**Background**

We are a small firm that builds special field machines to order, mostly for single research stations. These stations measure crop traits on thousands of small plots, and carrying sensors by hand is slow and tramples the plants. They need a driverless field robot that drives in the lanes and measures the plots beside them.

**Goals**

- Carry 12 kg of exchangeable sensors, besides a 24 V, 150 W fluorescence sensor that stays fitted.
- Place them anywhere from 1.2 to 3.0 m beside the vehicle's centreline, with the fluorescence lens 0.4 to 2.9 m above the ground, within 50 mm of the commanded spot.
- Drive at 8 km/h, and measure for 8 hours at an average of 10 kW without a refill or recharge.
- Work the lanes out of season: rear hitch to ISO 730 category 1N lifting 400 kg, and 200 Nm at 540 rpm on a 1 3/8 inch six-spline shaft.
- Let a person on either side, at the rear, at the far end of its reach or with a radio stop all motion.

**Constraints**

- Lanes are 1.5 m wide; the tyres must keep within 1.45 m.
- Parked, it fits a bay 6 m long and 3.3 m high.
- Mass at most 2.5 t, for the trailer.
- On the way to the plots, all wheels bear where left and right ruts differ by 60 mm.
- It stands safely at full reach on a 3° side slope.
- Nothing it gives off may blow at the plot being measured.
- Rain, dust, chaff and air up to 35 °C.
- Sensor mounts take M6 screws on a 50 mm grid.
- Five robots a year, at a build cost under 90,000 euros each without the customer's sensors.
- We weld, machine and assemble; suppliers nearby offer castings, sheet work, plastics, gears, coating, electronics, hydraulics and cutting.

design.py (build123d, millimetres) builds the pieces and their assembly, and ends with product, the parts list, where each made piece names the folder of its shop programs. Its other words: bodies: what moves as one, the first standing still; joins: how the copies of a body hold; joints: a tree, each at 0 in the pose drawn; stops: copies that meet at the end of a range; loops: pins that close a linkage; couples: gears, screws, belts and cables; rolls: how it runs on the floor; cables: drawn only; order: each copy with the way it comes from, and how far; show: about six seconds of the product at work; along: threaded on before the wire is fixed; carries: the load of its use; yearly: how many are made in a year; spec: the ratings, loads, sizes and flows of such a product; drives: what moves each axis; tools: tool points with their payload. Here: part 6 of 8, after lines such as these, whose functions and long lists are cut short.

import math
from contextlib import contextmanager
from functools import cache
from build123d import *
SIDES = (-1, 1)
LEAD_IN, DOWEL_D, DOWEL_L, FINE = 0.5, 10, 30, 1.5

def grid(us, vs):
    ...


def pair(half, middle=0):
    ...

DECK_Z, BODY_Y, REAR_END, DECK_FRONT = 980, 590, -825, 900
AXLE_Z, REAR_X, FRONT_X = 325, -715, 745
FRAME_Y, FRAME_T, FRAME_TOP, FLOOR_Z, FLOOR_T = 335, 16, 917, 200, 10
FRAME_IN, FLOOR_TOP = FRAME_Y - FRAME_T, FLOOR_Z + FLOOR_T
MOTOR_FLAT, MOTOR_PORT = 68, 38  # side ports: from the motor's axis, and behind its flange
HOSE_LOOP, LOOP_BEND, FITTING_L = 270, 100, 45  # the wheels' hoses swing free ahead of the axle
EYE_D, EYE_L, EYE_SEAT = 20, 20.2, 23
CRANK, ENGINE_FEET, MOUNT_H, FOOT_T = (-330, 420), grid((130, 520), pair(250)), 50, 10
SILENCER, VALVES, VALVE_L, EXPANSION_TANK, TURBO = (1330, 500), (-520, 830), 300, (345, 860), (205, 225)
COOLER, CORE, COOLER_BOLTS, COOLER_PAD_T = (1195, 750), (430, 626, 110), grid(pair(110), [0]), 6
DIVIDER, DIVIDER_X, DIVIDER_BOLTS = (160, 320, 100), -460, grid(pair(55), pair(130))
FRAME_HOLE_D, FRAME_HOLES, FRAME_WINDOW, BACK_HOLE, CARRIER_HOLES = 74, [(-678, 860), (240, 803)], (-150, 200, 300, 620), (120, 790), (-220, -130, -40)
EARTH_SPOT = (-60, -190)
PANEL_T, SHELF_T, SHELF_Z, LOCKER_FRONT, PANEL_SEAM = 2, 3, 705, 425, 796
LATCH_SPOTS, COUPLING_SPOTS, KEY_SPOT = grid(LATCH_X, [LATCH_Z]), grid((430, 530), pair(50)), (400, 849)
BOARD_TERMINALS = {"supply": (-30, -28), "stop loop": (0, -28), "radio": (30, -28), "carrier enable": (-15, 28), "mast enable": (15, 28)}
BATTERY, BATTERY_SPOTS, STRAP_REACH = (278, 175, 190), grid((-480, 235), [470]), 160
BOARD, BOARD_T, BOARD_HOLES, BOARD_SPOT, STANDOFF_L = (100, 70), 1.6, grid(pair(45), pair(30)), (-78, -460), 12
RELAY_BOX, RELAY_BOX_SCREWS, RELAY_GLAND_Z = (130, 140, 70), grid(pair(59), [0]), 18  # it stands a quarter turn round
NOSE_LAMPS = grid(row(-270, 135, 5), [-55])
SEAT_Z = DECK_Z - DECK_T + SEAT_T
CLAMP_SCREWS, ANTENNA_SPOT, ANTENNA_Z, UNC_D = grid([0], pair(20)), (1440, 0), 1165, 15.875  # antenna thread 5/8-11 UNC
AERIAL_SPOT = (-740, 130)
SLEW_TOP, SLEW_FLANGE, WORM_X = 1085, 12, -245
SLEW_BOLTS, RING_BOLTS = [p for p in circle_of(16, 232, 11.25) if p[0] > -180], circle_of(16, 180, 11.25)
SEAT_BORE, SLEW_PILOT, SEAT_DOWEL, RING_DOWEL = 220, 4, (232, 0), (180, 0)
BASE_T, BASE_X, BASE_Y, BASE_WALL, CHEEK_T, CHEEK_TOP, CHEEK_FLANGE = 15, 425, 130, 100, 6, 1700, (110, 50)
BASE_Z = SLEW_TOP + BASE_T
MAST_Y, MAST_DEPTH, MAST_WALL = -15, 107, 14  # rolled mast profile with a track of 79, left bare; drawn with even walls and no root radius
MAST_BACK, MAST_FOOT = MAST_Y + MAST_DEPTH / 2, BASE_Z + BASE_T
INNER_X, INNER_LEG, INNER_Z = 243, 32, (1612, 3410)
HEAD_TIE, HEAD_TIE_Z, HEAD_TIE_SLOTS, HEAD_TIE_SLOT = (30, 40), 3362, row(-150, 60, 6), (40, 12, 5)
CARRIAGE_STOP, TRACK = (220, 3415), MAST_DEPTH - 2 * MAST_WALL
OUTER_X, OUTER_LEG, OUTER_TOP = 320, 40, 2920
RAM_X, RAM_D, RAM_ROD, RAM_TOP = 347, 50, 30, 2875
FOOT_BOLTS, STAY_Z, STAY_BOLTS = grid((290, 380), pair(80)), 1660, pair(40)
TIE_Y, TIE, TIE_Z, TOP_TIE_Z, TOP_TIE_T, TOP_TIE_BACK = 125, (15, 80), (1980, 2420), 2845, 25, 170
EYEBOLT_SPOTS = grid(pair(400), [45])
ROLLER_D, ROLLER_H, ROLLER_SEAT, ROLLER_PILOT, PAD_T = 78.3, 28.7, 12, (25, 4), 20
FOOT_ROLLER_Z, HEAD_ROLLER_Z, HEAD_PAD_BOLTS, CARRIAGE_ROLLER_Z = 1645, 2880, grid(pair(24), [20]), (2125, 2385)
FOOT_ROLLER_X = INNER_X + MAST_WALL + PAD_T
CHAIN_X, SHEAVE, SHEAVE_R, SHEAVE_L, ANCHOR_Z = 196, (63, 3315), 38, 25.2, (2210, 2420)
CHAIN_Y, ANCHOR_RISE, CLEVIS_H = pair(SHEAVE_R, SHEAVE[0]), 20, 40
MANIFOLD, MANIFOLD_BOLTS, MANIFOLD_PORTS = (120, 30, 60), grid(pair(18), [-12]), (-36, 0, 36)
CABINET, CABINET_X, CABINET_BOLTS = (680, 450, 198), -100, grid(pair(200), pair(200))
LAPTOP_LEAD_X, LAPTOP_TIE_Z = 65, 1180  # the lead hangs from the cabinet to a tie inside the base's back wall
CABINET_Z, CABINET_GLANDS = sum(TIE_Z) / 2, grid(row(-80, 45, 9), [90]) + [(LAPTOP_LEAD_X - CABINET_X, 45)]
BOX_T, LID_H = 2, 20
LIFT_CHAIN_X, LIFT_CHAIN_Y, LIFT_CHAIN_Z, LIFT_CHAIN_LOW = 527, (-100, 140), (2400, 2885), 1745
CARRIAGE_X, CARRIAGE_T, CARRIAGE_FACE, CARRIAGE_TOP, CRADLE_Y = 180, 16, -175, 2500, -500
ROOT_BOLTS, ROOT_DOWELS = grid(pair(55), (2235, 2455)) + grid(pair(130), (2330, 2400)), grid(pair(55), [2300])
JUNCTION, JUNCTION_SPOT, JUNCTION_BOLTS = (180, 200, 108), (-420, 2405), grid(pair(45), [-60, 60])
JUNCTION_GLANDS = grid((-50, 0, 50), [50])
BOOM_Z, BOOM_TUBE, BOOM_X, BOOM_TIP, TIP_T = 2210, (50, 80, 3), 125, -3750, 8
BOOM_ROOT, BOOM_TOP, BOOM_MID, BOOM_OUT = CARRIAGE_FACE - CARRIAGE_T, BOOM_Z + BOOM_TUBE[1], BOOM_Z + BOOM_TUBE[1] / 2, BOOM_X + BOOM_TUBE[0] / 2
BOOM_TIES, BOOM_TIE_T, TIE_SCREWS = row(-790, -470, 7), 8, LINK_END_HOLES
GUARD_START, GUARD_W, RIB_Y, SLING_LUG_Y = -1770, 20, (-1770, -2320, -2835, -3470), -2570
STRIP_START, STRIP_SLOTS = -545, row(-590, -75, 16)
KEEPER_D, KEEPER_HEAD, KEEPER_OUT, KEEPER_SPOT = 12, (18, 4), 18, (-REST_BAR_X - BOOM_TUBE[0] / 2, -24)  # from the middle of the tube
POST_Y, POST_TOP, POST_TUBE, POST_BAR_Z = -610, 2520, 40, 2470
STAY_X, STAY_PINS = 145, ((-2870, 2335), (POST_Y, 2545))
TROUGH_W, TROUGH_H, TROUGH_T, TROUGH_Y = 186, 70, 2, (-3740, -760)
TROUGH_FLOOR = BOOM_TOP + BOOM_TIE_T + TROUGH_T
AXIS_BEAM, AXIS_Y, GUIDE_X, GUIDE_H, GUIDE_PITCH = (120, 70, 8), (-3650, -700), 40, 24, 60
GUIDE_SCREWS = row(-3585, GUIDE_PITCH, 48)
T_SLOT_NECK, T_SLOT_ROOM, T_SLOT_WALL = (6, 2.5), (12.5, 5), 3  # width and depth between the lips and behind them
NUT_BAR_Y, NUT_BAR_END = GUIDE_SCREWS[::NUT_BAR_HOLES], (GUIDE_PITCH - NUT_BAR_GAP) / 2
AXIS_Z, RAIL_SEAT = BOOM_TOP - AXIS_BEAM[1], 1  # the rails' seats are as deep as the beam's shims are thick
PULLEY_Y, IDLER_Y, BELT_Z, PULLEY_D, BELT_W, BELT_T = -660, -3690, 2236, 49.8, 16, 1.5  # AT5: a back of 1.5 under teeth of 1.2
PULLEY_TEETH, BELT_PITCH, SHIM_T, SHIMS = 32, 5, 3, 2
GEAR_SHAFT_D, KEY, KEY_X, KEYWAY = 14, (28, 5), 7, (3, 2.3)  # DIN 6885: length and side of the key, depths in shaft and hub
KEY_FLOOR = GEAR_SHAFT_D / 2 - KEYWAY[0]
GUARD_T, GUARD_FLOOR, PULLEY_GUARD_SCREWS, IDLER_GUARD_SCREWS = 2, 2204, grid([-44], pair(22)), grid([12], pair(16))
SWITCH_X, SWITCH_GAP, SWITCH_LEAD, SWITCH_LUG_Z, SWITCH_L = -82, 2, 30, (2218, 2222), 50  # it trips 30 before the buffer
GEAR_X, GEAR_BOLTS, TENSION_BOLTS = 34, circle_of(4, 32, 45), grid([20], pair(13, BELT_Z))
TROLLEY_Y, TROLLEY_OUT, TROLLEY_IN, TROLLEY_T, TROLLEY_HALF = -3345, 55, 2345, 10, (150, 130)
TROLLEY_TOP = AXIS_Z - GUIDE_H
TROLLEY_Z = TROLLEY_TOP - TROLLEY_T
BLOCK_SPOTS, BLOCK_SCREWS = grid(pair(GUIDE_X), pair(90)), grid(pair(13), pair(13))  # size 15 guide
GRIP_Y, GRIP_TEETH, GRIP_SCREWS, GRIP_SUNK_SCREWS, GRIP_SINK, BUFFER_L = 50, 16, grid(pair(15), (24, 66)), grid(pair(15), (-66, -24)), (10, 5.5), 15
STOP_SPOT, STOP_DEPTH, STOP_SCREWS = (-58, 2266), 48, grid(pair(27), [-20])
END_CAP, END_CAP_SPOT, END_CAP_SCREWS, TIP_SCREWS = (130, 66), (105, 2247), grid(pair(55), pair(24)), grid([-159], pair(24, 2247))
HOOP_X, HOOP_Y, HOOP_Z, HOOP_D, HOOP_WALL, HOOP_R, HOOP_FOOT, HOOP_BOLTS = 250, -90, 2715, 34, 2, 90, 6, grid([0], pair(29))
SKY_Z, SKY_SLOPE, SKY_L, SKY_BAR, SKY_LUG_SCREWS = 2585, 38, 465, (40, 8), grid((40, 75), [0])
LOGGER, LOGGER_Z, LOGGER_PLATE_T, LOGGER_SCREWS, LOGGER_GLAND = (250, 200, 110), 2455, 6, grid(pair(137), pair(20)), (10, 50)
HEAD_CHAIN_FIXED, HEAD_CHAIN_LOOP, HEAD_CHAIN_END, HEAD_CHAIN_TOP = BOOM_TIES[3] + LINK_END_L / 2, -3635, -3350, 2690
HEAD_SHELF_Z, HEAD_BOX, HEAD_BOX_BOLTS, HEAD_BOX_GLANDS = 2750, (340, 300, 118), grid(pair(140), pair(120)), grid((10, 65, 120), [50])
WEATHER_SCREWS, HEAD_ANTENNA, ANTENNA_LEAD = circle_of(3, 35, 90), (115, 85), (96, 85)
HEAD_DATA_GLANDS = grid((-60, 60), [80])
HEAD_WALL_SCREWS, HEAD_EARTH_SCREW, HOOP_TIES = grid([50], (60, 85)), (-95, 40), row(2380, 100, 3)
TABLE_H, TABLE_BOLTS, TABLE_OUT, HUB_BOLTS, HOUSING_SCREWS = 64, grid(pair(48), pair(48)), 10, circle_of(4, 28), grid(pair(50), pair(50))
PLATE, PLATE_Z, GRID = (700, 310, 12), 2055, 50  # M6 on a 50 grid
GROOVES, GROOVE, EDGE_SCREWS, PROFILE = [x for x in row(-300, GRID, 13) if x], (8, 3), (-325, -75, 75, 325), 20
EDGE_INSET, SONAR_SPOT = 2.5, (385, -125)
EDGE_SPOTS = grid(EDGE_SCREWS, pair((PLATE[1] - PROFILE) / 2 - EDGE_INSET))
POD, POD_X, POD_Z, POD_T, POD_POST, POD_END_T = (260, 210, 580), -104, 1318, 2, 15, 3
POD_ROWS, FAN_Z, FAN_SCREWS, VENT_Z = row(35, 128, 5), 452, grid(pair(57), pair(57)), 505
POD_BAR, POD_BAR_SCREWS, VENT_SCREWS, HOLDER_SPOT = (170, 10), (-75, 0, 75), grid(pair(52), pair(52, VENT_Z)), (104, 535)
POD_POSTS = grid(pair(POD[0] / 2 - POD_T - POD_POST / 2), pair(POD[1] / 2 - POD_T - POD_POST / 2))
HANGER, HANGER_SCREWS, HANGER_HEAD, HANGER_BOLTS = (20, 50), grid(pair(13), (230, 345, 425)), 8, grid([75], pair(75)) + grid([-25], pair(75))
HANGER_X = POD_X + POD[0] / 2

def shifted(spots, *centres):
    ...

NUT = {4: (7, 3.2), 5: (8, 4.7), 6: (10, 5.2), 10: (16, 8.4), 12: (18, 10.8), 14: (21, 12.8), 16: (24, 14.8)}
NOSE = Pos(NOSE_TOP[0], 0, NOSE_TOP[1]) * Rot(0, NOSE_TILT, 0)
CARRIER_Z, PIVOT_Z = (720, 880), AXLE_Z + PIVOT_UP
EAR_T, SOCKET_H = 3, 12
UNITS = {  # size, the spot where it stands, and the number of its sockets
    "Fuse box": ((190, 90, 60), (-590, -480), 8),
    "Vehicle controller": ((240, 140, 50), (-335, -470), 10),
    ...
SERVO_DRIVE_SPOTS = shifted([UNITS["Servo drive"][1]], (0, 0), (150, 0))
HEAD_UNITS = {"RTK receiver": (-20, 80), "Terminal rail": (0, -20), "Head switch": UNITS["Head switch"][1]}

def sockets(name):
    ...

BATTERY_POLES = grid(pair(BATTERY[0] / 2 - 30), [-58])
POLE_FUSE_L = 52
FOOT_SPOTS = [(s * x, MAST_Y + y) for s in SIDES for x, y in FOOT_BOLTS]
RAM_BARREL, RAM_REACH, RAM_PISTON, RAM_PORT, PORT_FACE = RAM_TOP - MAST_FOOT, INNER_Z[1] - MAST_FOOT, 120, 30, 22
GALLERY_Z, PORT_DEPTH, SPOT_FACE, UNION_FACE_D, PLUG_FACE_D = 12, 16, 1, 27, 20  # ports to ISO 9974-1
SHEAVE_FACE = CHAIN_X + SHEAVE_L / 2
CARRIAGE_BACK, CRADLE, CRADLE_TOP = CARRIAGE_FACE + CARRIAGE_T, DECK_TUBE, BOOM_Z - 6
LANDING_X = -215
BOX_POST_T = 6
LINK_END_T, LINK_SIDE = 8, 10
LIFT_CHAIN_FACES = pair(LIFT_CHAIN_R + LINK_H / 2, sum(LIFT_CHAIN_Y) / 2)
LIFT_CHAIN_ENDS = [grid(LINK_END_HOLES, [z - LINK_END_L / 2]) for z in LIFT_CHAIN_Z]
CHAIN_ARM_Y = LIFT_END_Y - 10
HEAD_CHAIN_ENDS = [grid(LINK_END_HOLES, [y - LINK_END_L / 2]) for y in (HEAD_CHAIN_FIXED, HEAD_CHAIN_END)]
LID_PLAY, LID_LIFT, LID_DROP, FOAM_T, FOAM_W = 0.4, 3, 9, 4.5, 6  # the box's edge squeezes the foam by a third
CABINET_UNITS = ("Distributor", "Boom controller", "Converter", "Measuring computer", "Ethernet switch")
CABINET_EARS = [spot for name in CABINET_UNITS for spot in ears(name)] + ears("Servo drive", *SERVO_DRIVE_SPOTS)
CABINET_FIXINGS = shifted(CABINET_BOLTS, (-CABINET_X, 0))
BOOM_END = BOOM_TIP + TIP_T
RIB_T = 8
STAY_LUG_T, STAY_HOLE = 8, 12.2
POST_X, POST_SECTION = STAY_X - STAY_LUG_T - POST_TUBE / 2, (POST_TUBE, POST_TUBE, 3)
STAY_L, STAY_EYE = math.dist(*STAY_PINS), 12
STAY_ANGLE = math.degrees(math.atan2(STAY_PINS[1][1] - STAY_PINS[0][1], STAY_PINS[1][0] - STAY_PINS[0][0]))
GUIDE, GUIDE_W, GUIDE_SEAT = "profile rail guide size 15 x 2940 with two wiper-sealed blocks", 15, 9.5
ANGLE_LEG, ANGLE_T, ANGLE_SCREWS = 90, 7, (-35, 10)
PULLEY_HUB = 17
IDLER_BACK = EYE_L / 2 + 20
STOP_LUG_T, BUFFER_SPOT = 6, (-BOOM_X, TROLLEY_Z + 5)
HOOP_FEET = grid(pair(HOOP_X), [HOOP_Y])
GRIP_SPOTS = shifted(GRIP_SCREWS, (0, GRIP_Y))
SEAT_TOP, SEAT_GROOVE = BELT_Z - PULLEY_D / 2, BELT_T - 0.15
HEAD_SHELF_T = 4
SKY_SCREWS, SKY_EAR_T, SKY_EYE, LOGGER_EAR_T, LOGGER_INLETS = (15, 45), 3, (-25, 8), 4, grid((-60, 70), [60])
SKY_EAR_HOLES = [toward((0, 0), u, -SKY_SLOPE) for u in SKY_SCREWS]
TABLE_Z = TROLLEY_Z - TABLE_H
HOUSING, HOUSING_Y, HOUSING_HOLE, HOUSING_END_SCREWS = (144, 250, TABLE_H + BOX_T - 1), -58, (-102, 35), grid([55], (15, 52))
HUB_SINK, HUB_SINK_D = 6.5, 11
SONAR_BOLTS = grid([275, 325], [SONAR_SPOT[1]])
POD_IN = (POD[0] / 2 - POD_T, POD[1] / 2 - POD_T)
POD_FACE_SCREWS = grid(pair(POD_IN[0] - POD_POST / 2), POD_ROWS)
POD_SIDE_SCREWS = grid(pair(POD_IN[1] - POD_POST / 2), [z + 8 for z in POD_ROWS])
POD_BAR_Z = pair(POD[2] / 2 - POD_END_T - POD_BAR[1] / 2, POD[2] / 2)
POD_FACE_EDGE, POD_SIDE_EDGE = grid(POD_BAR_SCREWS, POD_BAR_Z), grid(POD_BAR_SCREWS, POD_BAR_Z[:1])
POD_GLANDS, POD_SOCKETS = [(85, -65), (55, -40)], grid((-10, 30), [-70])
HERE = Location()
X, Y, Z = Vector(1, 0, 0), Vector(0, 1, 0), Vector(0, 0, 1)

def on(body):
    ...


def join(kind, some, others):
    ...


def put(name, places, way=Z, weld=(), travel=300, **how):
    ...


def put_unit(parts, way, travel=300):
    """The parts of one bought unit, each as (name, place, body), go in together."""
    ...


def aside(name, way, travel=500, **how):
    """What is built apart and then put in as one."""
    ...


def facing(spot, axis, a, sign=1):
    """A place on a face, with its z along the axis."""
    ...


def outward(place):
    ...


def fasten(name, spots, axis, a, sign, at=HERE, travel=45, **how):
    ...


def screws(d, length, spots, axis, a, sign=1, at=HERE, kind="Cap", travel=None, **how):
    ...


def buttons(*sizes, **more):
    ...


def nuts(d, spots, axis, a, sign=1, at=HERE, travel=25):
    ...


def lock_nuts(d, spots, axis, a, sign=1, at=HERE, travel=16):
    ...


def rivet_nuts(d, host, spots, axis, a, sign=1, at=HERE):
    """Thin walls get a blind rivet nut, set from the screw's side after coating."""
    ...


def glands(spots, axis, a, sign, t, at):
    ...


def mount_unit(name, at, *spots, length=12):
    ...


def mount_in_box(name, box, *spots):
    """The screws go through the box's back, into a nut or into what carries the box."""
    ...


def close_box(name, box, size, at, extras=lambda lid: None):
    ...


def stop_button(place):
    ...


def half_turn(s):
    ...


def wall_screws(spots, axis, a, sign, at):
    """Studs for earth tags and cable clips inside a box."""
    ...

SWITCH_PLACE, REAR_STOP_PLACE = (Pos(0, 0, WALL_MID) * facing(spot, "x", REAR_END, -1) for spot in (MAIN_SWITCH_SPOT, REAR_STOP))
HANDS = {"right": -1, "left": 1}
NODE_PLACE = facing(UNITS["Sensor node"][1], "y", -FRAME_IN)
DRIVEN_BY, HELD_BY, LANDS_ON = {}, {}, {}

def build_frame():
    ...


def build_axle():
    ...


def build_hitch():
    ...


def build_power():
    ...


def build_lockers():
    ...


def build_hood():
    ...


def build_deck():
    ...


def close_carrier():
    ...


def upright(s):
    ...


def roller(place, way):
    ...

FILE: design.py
def build_mast():
    slew = Pos(0, 0, SEAT_Z)
    DRIVEN_BY["slew"] = put_unit([("Slew housing", slew, "chassis"), ("Slew ring", slew, "turret")], Z)
    screws(16, 30, SLEW_BOLTS, "z", SLEW_FLANGE, at=slew)
    on("turret")
    with aside("mast base", Z):
        base = put("Base plate", Pos(0, 0, BASE_Z))
        cheeks = put("Base cheek", [Pos(0, 0, BASE_Z) * half_turn(s) for s in SIDES], Z, base)
        put("Base wall", [Pos(0, s * (BASE_Y - CHEEK_T / 2), BASE_Z) for s in SIDES], Z, base + cheeks)
        join("press", put("Dowel", Pos(*RING_DOWEL, BASE_Z - DOWEL_L), travel=35), base)
    screws(16, 40, RING_BOLTS, "z", BASE_Z)
    with aside("outer mast", Z, 800):
        uprights = []
        for s in SIDES:
            with aside(f"upright {len(uprights) + 1}", s * X):
                foot = put("Mast foot", upright(s) * Pos(0, 0, BASE_Z))
                uprights += put("Outer upright", upright(s) * Pos(OUTER_X, 0, MAST_FOOT) * Rot(0, 0, 90), Z, foot)
                put("Mast brace", Pos(0, 0, STAY_Z) * Rot(0, 0 if s > 0 else 180, 0), s * X, uprights[-1:])
        top = put("Top tie", Pos(0, 0, TOP_TIE_Z), Z, uprights)
        put("Chain hanger", HERE, Y, top)
        for name, z in zip(("Lower tie", "Upper tie"), TIE_Z):
            stands = [put("Tie stand", Pos(s * (OUTER_X - OUTER_LEG / 2), 0, z), Y, [rail])[0] for s, rail in zip(SIDES, uprights)]
            tie = put(name, Pos(0, 0, z), Y, stands)
        put("Anchor lug", [Pos(x, CHAIN_Y[1], ANCHOR_Z[1]) for x in pair(CHAIN_X)], -Y, tie)
        DRIVEN_BY["lift"] = []
        for s in SIDES:
            ram = Pos(s * RAM_X, MAST_Y, MAST_FOOT)
            DRIVEN_BY["lift"] += put_unit([("Lift barrel", ram, "turret"), ("Lift rod", ram, "inner mast")], Z, 1800)
        screws(12, 35, grid(pair(RAM_X), [MAST_Y]), "z", BASE_Z, -1)
        fasten("Hose union", grid(pair(RAM_X), [MAST_FOOT + RAM_PORT]), "y", MAST_Y + PORT_FACE, 1, travel=15)
    for s, side in grid(SIDES, SIDES):
        screws(12, 30, [(x, y) for x, y in FOOT_SPOTS if s * x > 0 and side * y > 0], "z", MAST_FOOT, path=[[0, 0, 150], [-s * 100, 0, 0], [0, side * 300, 0]])
    for s in SIDES:
        put("Brace shim", Pos(s * (BASE_X - CHEEK_T), 0, STAY_Z) * half_turn(s), travel=60)
        screws(12, 25, grid(STAY_BOLTS, [STAY_Z]), "x", s * BASE_X, s)
    on("inner mast")
    with aside("inner mast", Z, 1400):
        rails = []
        for s in SIDES:
            with aside(f"inner upright {len(rails) // 2 + 1}", s * X):
                rails += put("Carriage channel", upright(s) * Pos(INNER_X, 0, INNER_Z[0]) * Rot(0, 0, 90))
                rails += put("Inner channel", upright(s) * Pos(INNER_X, 0, INNER_Z[0]) * Rot(0, 0, -90), s * X, rails[-1:])
                put("Roller pad", facing((MAST_Y, FOOT_ROLLER_Z), "x", s * FOOT_ROLLER_X, s), s * X, rails[-1:])
                put("Crosshead", Pos(0, MAST_Y, INNER_Z[1] + PAD_T * (s < 0)) * Rot(0, 0 if s > 0 else 180, 0), Z, rails[-1:])
        put("Inner foot tie", Pos(0, MAST_BACK, INNER_Z[0] + 18), Y, rails)
        head = put("Inner head tie", Pos(0, MAST_BACK + HEAD_TIE[0] / 2, HEAD_TIE_Z), Y, rails)
        for s, rail in zip(SIDES, rails[::2]):
            put("Sheave bracket", Pos(s * (SHEAVE_FACE + PAD_T / 2), *SHEAVE), Y, head + [rail])
        for s in SIDES:
            roller(facing((MAST_Y, FOOT_ROLLER_Z), "x", s * FOOT_ROLLER_X, s), s * X)
    screws(12, 40, grid(pair(RAM_X), [MAST_Y]), "z", INNER_Z[1] + PAD_T)
    on("turret")
    for s in SIDES:
        face = Plane((s * (OUTER_X - MAST_WALL - PAD_T), MAST_Y, HEAD_ROLLER_Z), x_dir=-s * Y, z_dir=-s * X).location
        with aside(f"head roller {(s + 3) // 2}", None, path=[[0, 0, 150], [s * 21, 0, 0], [0, -200, 0]]):
            put("Head pad", face)
            roller(face, -s * X)
        screws(12, 30, shifted(HEAD_PAD_BOLTS, (MAST_Y, HEAD_ROLLER_Z)), "x", s * OUTER_X, s, travel=200)
    fasten("Eyebolt", EYEBOLT_SPOTS[1:], "z", TOP_TIE_Z + TOP_TIE_T, 1)
    put("Eyebolt", Pos(*EYEBOLT_SPOTS[0], TOP_TIE_Z + TOP_TIE_T) * Rot(0, 0, -60), Z, travel=40)
    on("carriage")
    with aside("carriage", Z, 1500):
        front = put("Carriage plate", HERE)
        for s in SIDES:
            side = put("Carriage side", Pos(s * (CARRIAGE_X - CARRIAGE_T / 2), 0, 0), Y, front)
            put("Roller pad", [facing((MAST_Y, z), "x", s * (CARRIAGE_X + PAD_T), s) for z in CARRIAGE_ROLLER_Z], s * X, side)
            put("Carriage anchor lug", Pos(s * CHAIN_X, CHAIN_Y[0], ANCHOR_Z[0] + PAD_T * (s < 0)) * Rot(0, 0 if s > 0 else 180, 0), s * X, side)
        arms = put("Cradle arm", [Pos(s * (CARRIAGE_X - CARRIAGE_T / 2), 0, 0) for s in SIDES], -Y, front)
        cradle = put("Cradle tube", Pos(0, CRADLE_Y, CRADLE_TOP - CRADLE[1] / 2), -Y, arms)
        put("Box post", Pos(CARRIAGE_X, 0, 0), X, arms[1:])
        put("Chain arm", HERE, X, side)
        for s in SIDES:
            for z in CARRIAGE_ROLLER_Z:
                roller(facing((MAST_Y, z), "x", s * (CARRIAGE_X + PAD_T), s), s * X)
        rivet_nuts(6, cradle, [(LANDING_X, CRADLE_Y)], "z", CRADLE_TOP - CRADLE[1], -1)
        fasten("Landing foot", [(LANDING_X, CRADLE_Y)], "z", CRADLE_TOP - CRADLE[1], -1)
    for end, s in zip(("rear", "front"), SIDES):
        on(f"{end} sheave")
        fasten("Sheave", [SHEAVE], "x", s * SHEAVE_FACE, -s)
        on("inner mast")
        fasten("Sheave screw", [SHEAVE], "x", s * SHEAVE_FACE, -s, path=[[-s * 60, 0, 0], [0, 200, 0]])
        x, z = s * CARRIAGE_STOP[0], CARRIAGE_STOP[1]
        put("Carriage stop", Pos(x, MAST_Y, z))
        for side in SIDES:
            screws(10, 30, [(x, z)], "y", MAST_Y + side * MAST_DEPTH / 2, side)
    for body, y, z in zip(("carriage", "turret"), CHAIN_Y, ANCHOR_Z):
        on(body)
        spots = grid(pair(CHAIN_X), [y])
        for k, spot in enumerate(spots, 1):
            with aside(f"{body} anchor {k}", Z, 50):
                fasten("Chain anchor", [spot], "z", z + PAD_T, 1)
                nuts(10, [spot], "z", z + PAD_T + NUT[10][1], -1, travel=60)
        lock_nuts(10, spots, "z", z, -1, travel=60)
    manifold = Pos(0, TIE_Y - MANIFOLD[1] / 2, TIE_Z[0])
    with aside("manifold", -Y, 40):
        put("Manifold", manifold)
        fasten("Gallery plug", [(0, GALLERY_Z)], "x", MANIFOLD[0] / 2 - SPOT_FACE, 1, manifold)
        fasten("Hose union", grid(MANIFOLD_PORTS, [0]), "z", SPOT_FACE - MANIFOLD[2] / 2, -1, manifold)
    screws(8, 45, MANIFOLD_BOLTS, "y", -MANIFOLD[1] / 2, -1, manifold)
    mount_unit("Wire encoder", facing((0, 0), "y", TIE_Y, -1), length=10)
    with aside("cabinet", Y):
        cabinet = put("Cabinet", CABINET_PLACE)
        glands(CABINET_GLANDS, "y", CABINET[1] / 2, 1, BOX_T, CABINET_PLACE)
        for name in CABINET_UNITS:
            mount_in_box(name, CABINET_PLACE)
        mount_in_box("Servo drive", CABINET_PLACE, *SERVO_DRIVE_SPOTS)
        nuts(4, CABINET_EARS, "z", 0, -1, CABINET_PLACE)
    screws(8, 16, CABINET_FIXINGS, "z", BOX_T, at=CABINET_PLACE)
    close_box("Cabinet", cabinet, CABINET, CABINET_PLACE)
    put_unit([("Lift energy chain", Pos(LIFT_CHAIN_X, 0, 0), "turret"), ("Lift chain end", Pos(LIFT_CHAIN_X, 0, 0), "carriage")], X)
    screws(6, 16, shifted(LIFT_CHAIN_ENDS[1], (LIFT_CHAIN_X, 0)), "y", LIFT_CHAIN_FACES[1] - LINK_END_T, -1)
    on("carriage")
    screws(6, 16, shifted(LIFT_CHAIN_ENDS[0], (LIFT_CHAIN_X, 0)), "y", CHAIN_ARM_Y, -1)


CABINET_PLACE = facing((CABINET_X, CABINET_Z), "y", TIE_Y + TIE[0], 1)
JUNCTION_PLACE = facing(JUNCTION_SPOT, "x", CARRIAGE_X + BOX_POST_T)
TROLLEY = Pos(0, TROLLEY_Y, 0)
HEAD_BOX_PLACE, POD_PLACE = TROLLEY * Pos(0, HOOP_Y, HEAD_SHELF_Z), TROLLEY * Pos(POD_X, 0, POD_Z)
SKY_PLACE = TROLLEY * Pos(-HOOP_X, HOOP_Y + HOOP_D / 2, SKY_Z) * Rot(0, SKY_SLOPE - 180, 0)
SKY_END, LOGGER_PLACE = Pos((SKY_PLACE * Pos(SKY_L, SKY_BAR[1], 0)).position), TROLLEY * facing((HOOP_Y, LOGGER_Z), "x", -HOOP_X - HOOP_D / 2 - LOGGER_PLATE_T, -1)
STOP_LUG_Y = [TROLLEY_Y + s * (TROLLEY_HALF[1] + travel + BUFFER_L + STOP_LUG_T / 2) for s, travel in zip(SIDES, (TROLLEY_OUT, TROLLEY_IN))]
SWITCH_SPOTS = [(SWITCH_X, TROLLEY_Y + s * (TROLLEY_HALF[1] + travel - SWITCH_LEAD)) for s, travel in zip(SIDES, (TROLLEY_OUT, TROLLEY_IN))]


def weld_boom():
    flange = put("Boom flange", HERE)
    tubes = put("Boom tube", [Pos(s * BOOM_X, 0, BOOM_MID) for s in SIDES], -Y, flange)
    put("Root plate", HERE, -Z, tubes + flange)
    put("Tip plate", HERE, -Y, tubes)
    put("Boom tie", [Pos(0, y, BOOM_TOP) for y in BOOM_TIES], Z, tubes)
    put("Motor tie", Pos(0, PULLEY_Y, BOOM_TOP), Z, tubes)
    put("Stop lug", [Pos(0, y, 0) for y in STOP_LUG_Y], -Z, tubes[:1])
    put("Switch lug", [Pos(0, y, 0) for _, y in SWITCH_SPOTS], X, tubes[:1], 20)
    posts = []
    for s, tube in zip(SIDES, tubes):
        flank = Pos(s * BOOM_OUT, 0, BOOM_MID)
        guard = put("Side guard", flank * Pos(0, (GUARD_START + BOOM_END) / 2, 0) * half_turn(s), s * X, [tube])
        put("Boom rib", [flank * Pos(0, y - RIB_T / 2, 0) * half_turn(s) for y in RIB_Y], s * X, guard + [tube])
        put("Sling lug", flank * Pos(s * GUARD_W, SLING_LUG_Y, 0) * half_turn(s), s * X, guard)
        put("Cable strip", flank * Pos(s * 2, (STRIP_START + GUARD_START) / 2, 0), s * X, [tube])
        put("Boom keeper", flank * facing(KEEPER_SPOT, "x", s * KEEPER_OUT, s), s * X, [tube])
        put("Stay lug", Pos(s * (STAY_X - STAY_LUG_T / 2), 0, 0), Z, [tube])
        posts += put("Stay post", Pos(s * POST_X, POST_Y, 0), Z, [tube])
        put("Post gusset", Pos(s * (STAY_X - STAY_LUG_T / 2), 0, 0), Z, [tube, posts[-1]])
    put("Post bar", Pos(0, POST_Y, POST_BAR_Z), Z, posts)

def fit_trolley_axis():
    for k, spot in enumerate(SWITCH_SPOTS, 1):
        with aside(f"limit switch {k}", -Z, 60):
            fasten("Limit switch", [spot], "z", TROLLEY_TOP + SWITCH_GAP, 1)
            fasten("Switch nut", [spot], "z", SWITCH_LUG_Z[0], -1)
        fasten("Switch nut", [spot], "z", SWITCH_LUG_Z[1], 1, path=[[0, 0, 50], [0, 200 if k == 1 else -200, 0], [0, 0, 100]])
    put("Beam shim", [Pos(0, y, BOOM_TOP) for y in BOOM_TIES], -Z)
    with aside("linear axis", -Z, 300):
        put("Axis beam", Pos(0, 0, BOOM_TOP - RAIL_SEAT - AXIS_BEAM[1] / 2), -Z)
        for y in NUT_BAR_Y:
            put("Nut bar", [Pos(x, y, AXIS_Z + T_SLOT_NECK[1]) for x in pair(GUIDE_X)], Y, travel=AXIS_Y[1] - y + GUIDE_PITCH)
        for x in pair(GUIDE_X):
            blocks = [("Guide block", Pos(x, TROLLEY_Y + y, AXIS_Z), "trolley") for u, y in BLOCK_SPOTS if u == x]
            put_unit([("Guide rail", Pos(x, 0, AXIS_Z), "carriage"), *blocks], -Z)
        covered = [y for y in GUIDE_SCREWS if abs(y - TROLLEY_Y) < TROLLEY_HALF[1]]
        screws(4, 16, grid(pair(GUIDE_X), [y for y in GUIDE_SCREWS if y not in covered]), "z", AXIS_Z - GUIDE_SEAT, -1)
        slid = {f"Guide block-{k + 1}": [0, 3 * TROLLEY_HALF[1], 0] for k in range(len(BLOCK_SPOTS))}
        screws(4, 16, grid(pair(GUIDE_X), covered), "z", AXIS_Z - GUIDE_SEAT, -1, path=[[0, 0, -18]], aside=slid)
    for name in ("Inner trough", "Outer trough"):
        put(name, Pos(0, 0, TROUGH_FLOOR - TROUGH_T))
    buttons(6, 25, [spot for spot in grid(TIE_SCREWS, BOOM_TIES) if spot not in HEAD_CHAIN_ENDS[0]], "z", TROUGH_FLOOR)
    drive = Pos(0, PULLEY_Y, BELT_Z)
    with aside("trolley drive", -Z):
        put("Motor angle", Pos(GEAR_X, PULLEY_Y, BOOM_TOP) * Rot(0, 180, 0))
        DRIVEN_BY["trolley"] = put_unit([("Trolley motor", drive, "carriage"), ("Trolley motor shaft", drive, "belt pulley")], X)
        screws(5, 16, GEAR_BOLTS, "x", GEAR_X - ANGLE_T, -1, drive)
        on("belt pulley")
        put("Parallel key", drive * Pos(KEY_X, 0, KEY_FLOOR), travel=10)
        put("Belt pulley", drive, -X)
        fasten("Set screw", [(PULLEY_HUB, 0)], "z", KEY_FLOOR + KEY[1] + 6, 1, drive, 12)
        on("carriage")
    screws(6, 16, grid(ANGLE_SCREWS, [PULLEY_Y]), "z", BOOM_TOP + BOOM_TIE_T)
    with aside("idler", -Z):
        put("Idler block", Pos(0, IDLER_Y, BELT_Z))
        on("belt idler")
        fasten("Belt idler", [(IDLER_Y, BELT_Z)], "x", EYE_L / 2, -1)
        on("carriage")
        fasten("Shoulder screw", [(IDLER_Y, BELT_Z)], "x", EYE_L / 2, -1)
        put("Idler guard", Pos(0, IDLER_Y, BELT_Z), X)
        screws(4, 10, shifted(IDLER_GUARD_SCREWS, (IDLER_Y, BELT_Z)), "x", IDLER_BACK + GUARD_T)
    for k in range(SHIMS):
        put("Belt shim", Pos(0, BOOM_END + k * SHIM_T, 0), -X, travel=40)
    screws(8, 30, TENSION_BOLTS, "y", BOOM_TIP, -1)
    on("trolley")
    put("Belt clamp", TROLLEY * Pos(0, GRIP_Y, SEAT_TOP), -Z)
    on("carriage")
    put("Belt", Pos(0, 0, BELT_Z), None, in_place="threaded")
    put("Pulley guard", Pos(0, PULLEY_Y, 0), -Z)
    screws(4, 8, shifted(PULLEY_GUARD_SCREWS, (0, PULLEY_Y)), "z", BOOM_TOP - ANGLE_T - GUARD_T, -1)
    for s, y in zip(SIDES, STOP_LUG_Y):
        fasten("Buffer", [BUFFER_SPOT], "y", y - s * STOP_LUG_T / 2, -s)


def build_boom():
    on("carriage")
    join("press", put("Dowel", [facing(spot, "y", CARRIAGE_BACK, -1) for spot in ROOT_DOWELS], -Y, travel=20), ["Carriage plate-1"])
    with aside("boom", None, path=[[0, -20, 0], [0, 0, 120], [0, -600, 0]]):
        weld_boom()
        fit_trolley_axis()
    screws(16, 35, ROOT_BOLTS, "y", CARRIAGE_BACK)
    for s in SIDES:
        put("Stay", Pos(s * (STAY_X + STAY_EYE / 2), *STAY_PINS[0]) * Rot(STAY_ANGLE, 0, 0), s * X, travel=20)
        screws(12, 35, STAY_PINS, "x", s * (STAY_X + STAY_EYE), s)
        lock_nuts(12, STAY_PINS, "x", s * (STAY_X - STAY_LUG_T), -s)
    put("End cap", Pos(END_CAP_SPOT[0], BOOM_TIP, END_CAP_SPOT[1]), -Y)
    screws(4, 10, shifted(END_CAP_SCREWS, END_CAP_SPOT), "y", BOOM_TIP - 3, -1)
    screws(4, 8, TIP_SCREWS, "y", BOOM_TIP, -1)
    put_unit([("Head chain run", HERE, "carriage"), ("Head chain bow", HERE, "trolley")], Z)
    screws(6, 35, HEAD_CHAIN_ENDS[0], "z", TROUGH_FLOOR + LINK_END_T)
    stop_button(Pos(STOP_SPOT[0], BOOM_TIP, STOP_SPOT[1]))
    box = put("Junction box", JUNCTION_PLACE, X)
    screws(6, 8, JUNCTION_BOLTS, "z", BOX_T, at=JUNCTION_PLACE)
    for s in SIDES:
        glands(JUNCTION_GLANDS, "y", s * JUNCTION[1] / 2, s, BOX_T, JUNCTION_PLACE)
    mount_in_box("Terminal rail", JUNCTION_PLACE)
    close_box("Junction", box, JUNCTION, JUNCTION_PLACE)
    for body, host, place in (
        ("carriage", "End cap-1", facing((END_CAP_SPOT[0] - 15, END_CAP_SPOT[1]), "y", BOOM_TIP - 3, -1)),
        ("carriage", "Side guard-2", facing((BOOM_TIP + 110, BOOM_MID + 15), "x", BOOM_OUT + GUARD_W)),
        ("carriage", "Junction lid-1", JUNCTION_PLACE * Pos(55, 0, JUNCTION[2] + LID_LIFT + BOX_T)),
        ("turret", "Base cheek-2", facing((-70, 1450), "x", BASE_X)),
        ("turret", "Base wall-2", facing((LAPTOP_LEAD_X, LAPTOP_TIE_Z), "y", BASE_Y - CHEEK_T, -1)),
    ):
        on(body)
        join("glue", put("Tie mount", place, outward(place), travel=20), [host])


def on_instrument_lid(top):
    put("Weather transmitter", top)
    screws(5, 12, WEATHER_SCREWS, "z", -BOX_T, -1, top)
    fasten("RTK antenna", [HEAD_ANTENNA], "z", 0, 1, top)
    fasten("Antenna bolt", [HEAD_ANTENNA], "z", -BOX_T, -1, top)


def build_trolley():
    on("trolley")
    table = TROLLEY * Pos(0, 0, TABLE_Z)
    put("Belt seat", TROLLEY * Pos(0, GRIP_Y, 0), -Z)
    screws(5, 16, shifted(GRIP_SUNK_SCREWS, (0, GRIP_Y)), "z", TROLLEY_TOP + GRIP_SINK[1], -1, TROLLEY)
    with aside("trolley", -Z):
        put("Trolley plate", TROLLEY * Pos(0, 0, TROLLEY_Z))
        DRIVEN_BY["platform"] = put_unit([("Rotary table", table, "trolley"), ("Table output", table, "platform")], -Z)
        screws(5, 20, TABLE_BOLTS, "z", TROLLEY_TOP, at=TROLLEY)
    screws(4, 16, shifted(BLOCK_SCREWS, *BLOCK_SPOTS), "z", TROLLEY_Z, -1, TROLLEY)
    screws(5, 30, GRIP_SPOTS, "z", TROLLEY_Z, -1, TROLLEY)
    housing = table * Pos(0, HOUSING_Y, -BOX_T)
    with aside("table housing", -Z, 300):
        put("Table housing", housing)
        wall_screws(HOUSING_END_SCREWS, "y", -HOUSING[1] / 2, -1, housing)
    buttons(4, 10, HOUSING_SCREWS, "z", -BOX_T, -1, at=table)
    fasten("Small grommet", [HOUSING_HOLE], "x", (HOUSING[0] - BOX_T) / 2, 1, housing, 10)
    with aside("hoop", Z, 800):
        hoop = put("Hoop", TROLLEY * Pos(0, HOOP_Y, 0))
        put("Hoop foot", [TROLLEY * Pos(*spot, TROLLEY_TOP) for spot in HOOP_FEET], -Z, hoop)
        put("Chain bracket", TROLLEY, -Z, hoop)
        saddles = put("Hoop saddle", [TROLLEY * Pos(x, HOOP_Y, HOOP_Z) for x in pair(115)], Z, hoop)
        put("Head shelf", HEAD_BOX_PLACE, Z, saddles)
        put("Sky arm lug", SKY_PLACE, Y, hoop)
        put("Logger plate", LOGGER_PLACE, -X, hoop)
    for foot in HOOP_FEET:
        screws(8, 16, shifted(HOOP_BOLTS, foot), "z", TROLLEY_TOP + HOOP_FOOT, at=TROLLEY, path=[[0, 0, 30], [math.copysign(150, foot[0]), 0, 0]])
    join("tie", put("Cable tie", [TROLLEY * Pos(HOOP_X, HOOP_Y, z) * Rot(0, 0, 17) for z in HOOP_TIES], None, in_place="tied"), hoop)
    screws(6, 16, HEAD_CHAIN_ENDS[1], "z", HEAD_CHAIN_TOP - LINK_END_T, -1)
    box = put("Instrument box", HEAD_BOX_PLACE)
    screws(6, 12, HEAD_BOX_BOLTS, "z", BOX_T, at=HEAD_BOX_PLACE)
    nuts(6, HEAD_BOX_BOLTS, "z", -HEAD_SHELF_T, -1, HEAD_BOX_PLACE, 10)
    glands(HEAD_BOX_GLANDS, "x", HEAD_BOX[0] / 2, 1, BOX_T, HEAD_BOX_PLACE)
    glands(HEAD_DATA_GLANDS, "y", HEAD_BOX[1] / 2, 1, BOX_T, HEAD_BOX_PLACE)
    wall_screws(HEAD_WALL_SCREWS, "y", -HEAD_BOX[1] / 2, -1, HEAD_BOX_PLACE)
    wall_screws([HEAD_EARTH_SCREW], "x", HEAD_BOX[0] / 2, 1, HEAD_BOX_PLACE)
    for name, spot in HEAD_UNITS.items():
        mount_in_box(name, HEAD_BOX_PLACE, spot)
    glands([LOGGER_GLAND], "x", -HEAD_BOX[0] / 2, -1, BOX_T, HEAD_BOX_PLACE)
    close_box("Instrument", box, HEAD_BOX, HEAD_BOX_PLACE, on_instrument_lid)
    put("Light logger", LOGGER_PLACE, -X)
    screws(5, 10, LOGGER_SCREWS, "z", LOGGER_EAR_T, at=LOGGER_PLACE)
    put("Sky arm", SKY_PLACE * Pos(0, SKY_BAR[1], 0), Y)
    screws(6, 16, SKY_LUG_SCREWS, "y", 2 * SKY_BAR[1], at=SKY_PLACE)
    put("Sky light sensor", SKY_END, Z)
    screws(5, 10, SKY_EAR_HOLES, "y", -SKY_EAR_T, -1, SKY_END)


def build_platform():
    on("platform")
    under, top = TROLLEY * Pos(0, 0, PLATE_Z), PLATE[2]
    put("Platform hub", under * Pos(0, 0, top), -Z)
    with aside("sensor plate", -Z):
        put("Sensor plate", under)
        for s in SIDES:
            put("Edge profile", under * Pos(0, s * (PLATE[1] - PROFILE) / 2, top) * half_turn(-s))
        screws(5, 30, EDGE_SPOTS, "z", top + PROFILE, at=under)
        put("Sonar bracket", under * Pos(0, 0, top))
        buttons(6, 12, SONAR_BOLTS, "z", top + 4, at=under)
        fasten("Canopy sensor", [SONAR_SPOT], "z", top, -1, under, 90)
        put("Nut M16", under * Pos(*SONAR_SPOT, top + 4), Z, travel=80)
    screws(6, 60, HUB_BOLTS, "z", HUB_SINK, -1, under)
    with aside("pod", -Z):
        put("Pod floor", POD_PLACE)
        put("Pod post", [POD_PLACE * Pos(*spot) for spot in POD_POSTS])
        screws(4, 12, POD_POSTS, "z", 0, -1, POD_PLACE)
        put("Fluorescence unit", POD_PLACE, Z, travel=700)
        with aside("pod roof", Z):
            put("Pod roof", POD_PLACE * Pos(0, 0, POD[2] - POD_END_T))
            glands(POD_GLANDS, "z", POD[2], 1, POD_END_T, POD_PLACE)
            fasten("Pod socket", POD_SOCKETS, "z", POD[2], 1, POD_PLACE)
            nuts(16, POD_SOCKETS, "z", POD[2] - POD_END_T, -1, POD_PLACE)
        screws(4, 12, POD_POSTS, "z", POD[2], at=POD_PLACE)
        for s, name in zip(SIDES, ("Pod side", "Pod hanger side")):
            with aside(name.lower(), s * X):
                put(name, POD_PLACE * Pos(s * (POD[0] - POD_T) / 2, 0, 0))
                fasten("Pod edge bar", [(0, POD_BAR_Z[0])], "x", s * POD_IN[0], -s, POD_PLACE)
                buttons(3, 8, POD_SIDE_EDGE, "x", s * POD[0] / 2, s, at=POD_PLACE)
                if s > 0:
                    put("Vent filter", POD_PLACE * Pos(POD_IN[0], 0, 0), -X)
                    screws(4, 10, VENT_SCREWS, "x", POD[0] / 2, at=POD_PLACE)
                    nuts(4, VENT_SCREWS, "x", POD_IN[0] - 3, -1, POD_PLACE)
            buttons(3, 8, POD_SIDE_SCREWS, "x", s * POD[0] / 2, s, at=POD_PLACE)
        for s in SIDES:
            with aside(f"pod face {(s + 3) // 2}", s * Y):
                put("Pod face", POD_PLACE * Pos(0, s * (POD[1] - POD_T) / 2, 0))
                fasten("Pod edge bar", grid([0], POD_BAR_Z), "y", s * POD_IN[1], -s, POD_PLACE)
                buttons(3, 8, POD_FACE_EDGE, "y", s * POD[1] / 2, s, at=POD_PLACE)
                fasten("Pod fan", [(0, FAN_Z)], "y", s * POD[1] / 2, s, POD_PLACE)
                screws(4, 12, shifted(FAN_SCREWS, (0, FAN_Z)), "y", s * (POD[1] / 2 + 5), s, POD_PLACE)
                nuts(4, shifted(FAN_SCREWS, (0, FAN_Z)), "y", s * POD_IN[1], -s, POD_PLACE)
            buttons(3, 8, POD_FACE_SCREWS, "y", s * POD[1] / 2, s, at=POD_PLACE)
        join("glue", fasten("Cable holder", [HOLDER_SPOT], "y", -POD[1] / 2, -1, POD_PLACE), ["Pod face-1"])
        with aside("hanger", X):
            bar = put("Hanger", TROLLEY * Pos(HANGER_X, 0, POD_Z))
            head = put("Hanger head", under, Z, bar)
            for s in SIDES:
                put("Hanger gusset", under * Pos(HANGER_X + HANGER[0] / 2, 0, -HANGER_HEAD) * half_turn(s), s * Y, bar + head)
        screws(6, 35, HANGER_SCREWS, "x", POD[0] / 2 + HANGER[0], at=POD_PLACE)
    screws(6, 20, HANGER_BOLTS, "z", -HANGER_HEAD, -1, under)


for stage in (build_frame, build_axle, build_hitch, build_power, build_lockers, build_hood, build_deck, close_carrier, build_mast, build_boom, build_trolley, build_platform):
    stage()


# ---- Cables and hoses
# 24 V rail: two 66 Ah batteries in series with a 250 A fuse on the plus pole, and the 120 A alternator. Battery minus, the fuse box's
#   return and a strap to the frame meet on the engine block. Plus goes through the main switch at the left rear corner to the fuse box,
#   which has a fuse for each way out: vehicle controller (30 A), cooler fans (50 A, on 2 x 6 mm2), stop board (2 A), mast (30 A, on 2 x 4 mm2).
#   The fans have a relay there; the controller closes it by the cooler's sensors, and only while the engine runs.
# Vehicle controller: key switch, starter and fan relays, valve block (steering, hitch, two take-offs, two pairs of couplings, slew, lift), drive
#   pump with the brake release valve, engine, five nose sensors; RTK receiver, radio, boom controller and sensor node on its CAN bus.
# Sensor node, with a socket for each lead: four wheel pickups, two stroke sensors, slew encoder with end switches, the cooler's temperature
#   sensors, the flow divider's bypass and the lock's float valve. One cable brings it the bus, 24 V for the sensors, and 6 A for
#   the two valves from behind the stop board's enable.
# Stop board: the buttons at the laptop, on the left side, at the rear and on the boom, and the radio's contacts hold two relays in; their
#   contacts in series feed the enable of the controller's valve and pump outputs and the safe torque off of both servo drives. Without it
#   the brakes close and the axle locks.
# Mast: the distributor in the cabinet fuses converter (20 A), boom controller, computer and switch (3 A each) and head (10 A).
#   Of the two grey cables to the junction box, the thick one takes the head's supply, and the coiled one the stop loop and both limit switches.
# 48 V rail, 10 A: the converter feeds the two servo drives. Each green hybrid cable takes motor (trolley 8 A, platform 9 A at peak),
#   brake, encoder and home switch. Boom controller: both servo drives, limit switches.
# Data, one lead to a port: the cabinet's switch has the computer, the wire encoder (which it powers), the laptop and the head switch.
#   The laptop's lead (PUR robot cable, rated for a twist of 180 degrees a metre) passes the slewing ring on its axis and ends in the deck socket.
#   The head switch has the pod and the second RTK receiver, and on its RS-485 bus weather transmitter, canopy sensor and light logger.
#   The parked boom covers the antenna on its rest; the carrier then steers by the head's fix, which computer and boom controller pass on.
#   The head takes 24 V, 8 A from its terminal rail: pod 150 W, its two fans 6 W each.
# Working oil, 57 l/min: tank, gear pump, pressure filter, valve block (bore 16), cooler, return filter (bore 19), tank. The steering has the
#   first 6 l/min. The take-offs lie in series (bore 13): both make 540 rpm on the same 43.2 l/min, to which the valve adds what leaks, and share the pressure if both are loaded.
#   Each has a drain hose (bore 6) from its case to the flow divider's leak gallery, which keeps the line's pressure off its shaft seal.
# Travel: drive pump, flow divider, wheel motors and back; the small gear pump charges the drive pump at 25 bar. Pump and divider are joined
#   by four hoses, and so are divider and each wheel: flow, return, brake and leak oil. The release valve puts charge pressure on the brake
#   line, and without current drains it. The leak oil goes through the pump's case and from there straight to the tank.
# Air, 4 m3/min: filter, hose of bore 60, compressor, the engine's charge pipe, inlet manifold.
# Hoses are drawn without their fittings
HOSE, LEAD, RED, GREEN, PALE, CREAM = "black rubber", "#1b1b1d plastic", "#b3261e plastic", "#3f9b3a plastic", "#9d9f9c plastic", "#e6e4da plastic"
CABLES, FREE = [], "free"  # a free corner belongs to no body: the run finds its own bow there


def cable(d, finish, *way, bend=None, shift=(0, 0, 0)):
    """A run through corners that are rounded as far as their straights allow; a body's name puts the corners after it on that body."""
    body, bodies, points = "chassis", [], []
    for item in way:
        if isinstance(item, str):
            body = item
        else:
            bodies.append(body)
            points.append(Vector(item))
    ways, shift = [(b - a).normalized() for a, b in zip(points, points[1:])], Vector(shift)
    points = [point + shift - along * shift.dot(along) for point, along in zip(points, [ways[0], *[Vector()] * (len(points) - 2), ways[-1]])]
    legs = [b - a for a, b in zip(points, points[1:])]
    spread = [0, *(math.tan(math.radians(u.get_angle(v)) / 2) for u, v in zip(legs, legs[1:])), 0]
    through = [(bodies[0], points[0], legs[0])]
    for k in range(1, len(legs)):
        radius = min(bend[k - 1] if isinstance(bend, list) else bend or 6 * d, *(0.98 * legs[j].length / max(spread[j] + spread[j + 1], 1e-6) for j in (k - 1, k)))
        through += [(bodies[k], points[k] + leg.normalized() * (s * radius * spread[k]), leg) for s, leg in zip(SIDES, legs[k - 1 : k + 1]) if s > 0 or spread[k] > 1e-3]
    through.append((bodies[-1], points[-1], legs[-1]))
    CABLES.append({"d": d, "finish": finish, "through": [[body, [round(v, 2) for v in point], [round(v, 4) for v in leg.normalized()]] for body, point, leg in through if body != FREE]})


def twin(d, apart, *way, beside=None, **how):
    """Flow and return side by side; a wheel has its brake line and leak line beside them."""
    for s in SIDES:
        cable(d, HOSE, *way, shift=Vector(apart) * s, **how)
    if beside:
        cable(6, HOSE, *way, shift=beside, **how)
        cable(10, HOSE, *way, shift=1.45 * Vector(beside), **how)


def at_place(place, *points):
    return [(place * Pos(*point)).position for point in points]


def socket(name, k, rise, place=Pos(0, 0, SHELF_Z), spot=None):
    """A unit's socket, and the corner above it."""
    (_, _, height), home, _ = UNITS[name]
    x, y = shifted(sockets(name), spot or home)[k] if sockets(name) else shifted([(12 * k, -8)], spot or home)[0]
    return at_place(place, (x, y, height + SOCKET_H * bool(sockets(name))), (x, y, rise))


NODE_SOCKETS = ("bus", "slew", "hitch", "rear right wheel", "rear left wheel", "bypass", "front right wheel", "front left wheel", "cooler", "steering", "lock")


def to_node(name, rise=90):
    """The corner before a socket of the sensor node, and the socket."""
    return socket("Sensor node", NODE_SOCKETS.index(name), rise, NODE_PLACE, (0, 0))[::-1]


def jumper(d, finish, one, other, body="chassis"):
    cable(d, finish, body, *one, *other[::-1])


def terminal(name, rise):
    """A terminal of the stop board, and the corners that lead from its mouth through a gland and upward."""
    (x, y), z = shifted([BOARD_TERMINALS[name]], BOARD_SPOT)[0], SHELF_Z + RELAY_GLAND_Z
    out = math.copysign(1, BOARD_TERMINALS[name][1])
    gland, corner = (BOARD_SPOT[1] + out * (RELAY_BOX[0] / 2 + reach) for reach in (25, 45))
    return [(x, y + out * 5, z), (x, gland, z), (x, corner, z), (x, corner, SHELF_Z + rise)]


def frame_hole(k, dx, dz, s=-1):
    """From a locker through the frame's side."""
    x, z = FRAME_HOLES[k]
    return [(x + dx, s * (FRAME_Y + 45), z + dz), (x + dx, s * (FRAME_IN - 35), z + dz)]


def steering_loop(knuckle, s, rise=0):
    """From a front motor's side round a loop that takes the steering, back through both axle webs and along the frame."""
    port, apex, y, z = FRONT_X + MOTOR_FLAT, FRONT_X + HOSE_LOOP, s * (FRAME_Y - MOTOR_PORT), AXLE_Z + 5 + rise
    webs, frame = (s * 90, 290 + rise), (s * 270, 405 + rise)
    return [knuckle, (port, y, z), (port + FITTING_L, y, z), FREE, (apex, y, z), "axle", (apex, *webs), (620, *webs), "chassis", (420, s * 90, 300 + rise), (290, *frame), (-170, *frame)]


VALVE_FRONT, VALVE_REAR, VALVE_LOW = VALVES[0] + 60, VALVES[0] - 60, VALVES[1] - 45
LOOM_Z, COOLER_BACK = sum(CARRIER_Z) / 2, COOLER[0] - CORE[0] / 2

def wire_carrier():
    rear, front = (shifted(BATTERY_POLES, spot) for spot in BATTERY_SPOTS)
    y, z = rear[0][1], SHELF_Z + BATTERY[2] - 14
    cable(10, RED, (rear[1][0] + 9, y, z), (front[0][0] - 9, y, z))
    studs = [at_place(SWITCH_PLACE, (x, 0, -55), (x, 0, -95)) for x in pair(14)]
    cable(10, RED, (rear[0][0] - POLE_FUSE_L, y, z), (-680, y, z), *studs[1][::-1])
    cable(10, RED, *studs[0], (-662, 375, 875), (-662, 180, 875), (-693, 0, 886), (-693, -380, 886), *socket("Fuse box", 0, 170)[::-1])
    x, z_key = KEY_SPOT
    cable(4, LEAD, (x, 24 - BODY_Y, z_key), (x, -535, z_key), (-200, -535, z_key - 15), *socket("Vehicle controller", 5, 125)[::-1])
    cable(10, LEAD, (front[1][0] + 9, y, z), (400, y, z), (400, 360, 790), (240, 360, 790), (240, 275, 790), (170, 275, 570), (170, 100, 570))
    cable(8, LEAD, *socket("Fuse box", 3, 130), (-560, -440, 828), (-120, -460, 868), (225, -450, 790), *frame_hole(1, 0, -22), (200, -230, 660), (200, -230, 600), (200, -100, 600))
    x, y = EARTH_SPOT
    cable(8, LEAD, (x, y + 6.5, FLOOR_TOP + 5), (x, y + 40, FLOOR_TOP + 5), (x, y + 40, 280), (x, -107.5, 280))
    cable(10, RED, *socket("Fuse box", 1, 140), *frame_hole(0, -10, -15), (-690, -285, 720), (-170, -285, 720), (-170, -170, 620), (-170, -170, 500))
    cable(8, RED, (-30, -160, 450), (60, -160, 450), (60, -160, 502.5))
    jumper(7, LEAD, socket("Fuse box", 6, 115), socket("Vehicle controller", 1, 115))
    jumper(5, LEAD, socket("Fuse box", 7, 95), socket("Vehicle controller", 0, 95))  # coils of the starter and fan relays
    cable(7, LEAD, *socket("Vehicle controller", 9, 90), (-250, -430, 800), (-675, -430, 800), *frame_hole(0, 3, -7), (-672, -240, 740), *to_node("bus"))
    cable(5, LEAD, *socket("Fuse box", 5, 150), (-160, -520, 855), *terminal("supply", 150)[::-1])
    cable(5, LEAD, *socket("Vehicle controller", 8, 110), (-215, -400, 815), *terminal("carrier enable", 110)[::-1])
    jumper(5, LEAD, terminal("radio", 120), socket("Radio stop", 0, 120))
    jumper(5, PALE, socket("Vehicle controller", 7, 170), socket("RTK receiver", 0, 170))
    jumper(5, PALE, socket("RTK receiver", 2, 95), socket("Radio stop", 1, 95))
    cable(4, LEAD, *socket("Radio stop", 2, 110), *frame_hole(1, 15, 15), (150, -285, 895), (-300, 130, 895), (*AERIAL_SPOT, 895), (*AERIAL_SPOT, DECK_Z - 20))
    x, _ = ANTENNA_SPOT
    cable(5, LEAD, *socket("RTK receiver", 1, 110), *frame_hole(1, -12, 15), (255, -150, 880), (400, -100, 880), (410, -80, 945), (620, -15, 945), (620, -15, 1035), (720, -58, 1035), (1180, -54, 1140), (1280, -54, 1065), (x, -75, 1095), (x, -75, ANTENNA_Z + 6), (x, -23, ANTENNA_Z + 6), bend=90)
    cable(9, LEAD, *socket("Vehicle controller", 2, 160), *frame_hole(0, 20, 5), (-665, -180, 865), (VALVE_REAR, -180, 862))
    cable(6, LEAD, *socket("Vehicle controller", 3, 140), *frame_hole(0, 12, -18), (-660, -260, 660), (-600, -20, 660), (-485, -20, 660), (-485, -20, CRANK[1] + 115))
    cable(6, LEAD, (-485, 0, CRANK[1] + 115), (-485, 0, 665), (-350, 0, 690), (CRANK[0] + 90, 0, 690))
    cable(4, LEAD, (-480, -120, FLOOR_TOP + DIVIDER[2]), *to_node("bypass", FRAME_IN - 120))
    for hand, s in HANDS.items():  # the wheels' pickups
        cable(4, LEAD, *steering_loop(f"{hand} knuckle", s, 20), (-340, s * 190, 425), (-340, s * 150, 610 + 30 * s), *to_node(f"front {hand} wheel", 130), bend=LOOP_BEND)
        cable(4, LEAD, (REAR_X, s * 225, AXLE_Z + 20), (REAR_X, s * 170, AXLE_Z + 20), (-650, s * 170, 540), (-500, -150, 545 + 5 * s), *to_node(f"rear {hand} wheel", 130))
    cable(4, LEAD, (COOLER_BACK, -210, 845), (930, -210, 845), (870, -246, LOOM_Z + 16), (600, -246, LOOM_Z + 16), (470, -155, LOOM_Z + 40), (230, -155, LOOM_Z + 30), (100, -215, LOOM_Z + 30), (-200, -215, LOOM_Z + 30), (-330, -170, LOOM_Z + 30), *to_node("cooler", 150))
    trunk = [(-120, -450, 880), (200, -430, 800)]
    cable(9, LEAD, *socket("Fuse box", 4, 200), *trunk, *frame_hole(1, -15, -10), (330, -303, LOOM_Z - 6), (450, -303, LOOM_Z - 6), (600, -246, LOOM_Z - 6), (COOLER_BACK, -246, LOOM_Z - 6))
    stems = [at_place(NOSE, (-24, y, z), (-45, y, z)) for y, z in NOSE_LAMPS]
    cable(4, LEAD, *socket("Vehicle controller", 6, 185), (-120, -440, 888), (215, -420, 810), *frame_hole(1, 10, -12), (330, -295, LOOM_Z + 8), (450, -295, LOOM_Z + 8), (600, -246, LOOM_Z + 8), (900, -246, LOOM_Z + 8), (1040, -314, 825), (1430, -314, 820), (1520, -270, 740), *stems[0][::-1])
    for one, other in zip(stems, stems[1:]):
        jumper(4, LEAD, one, other)
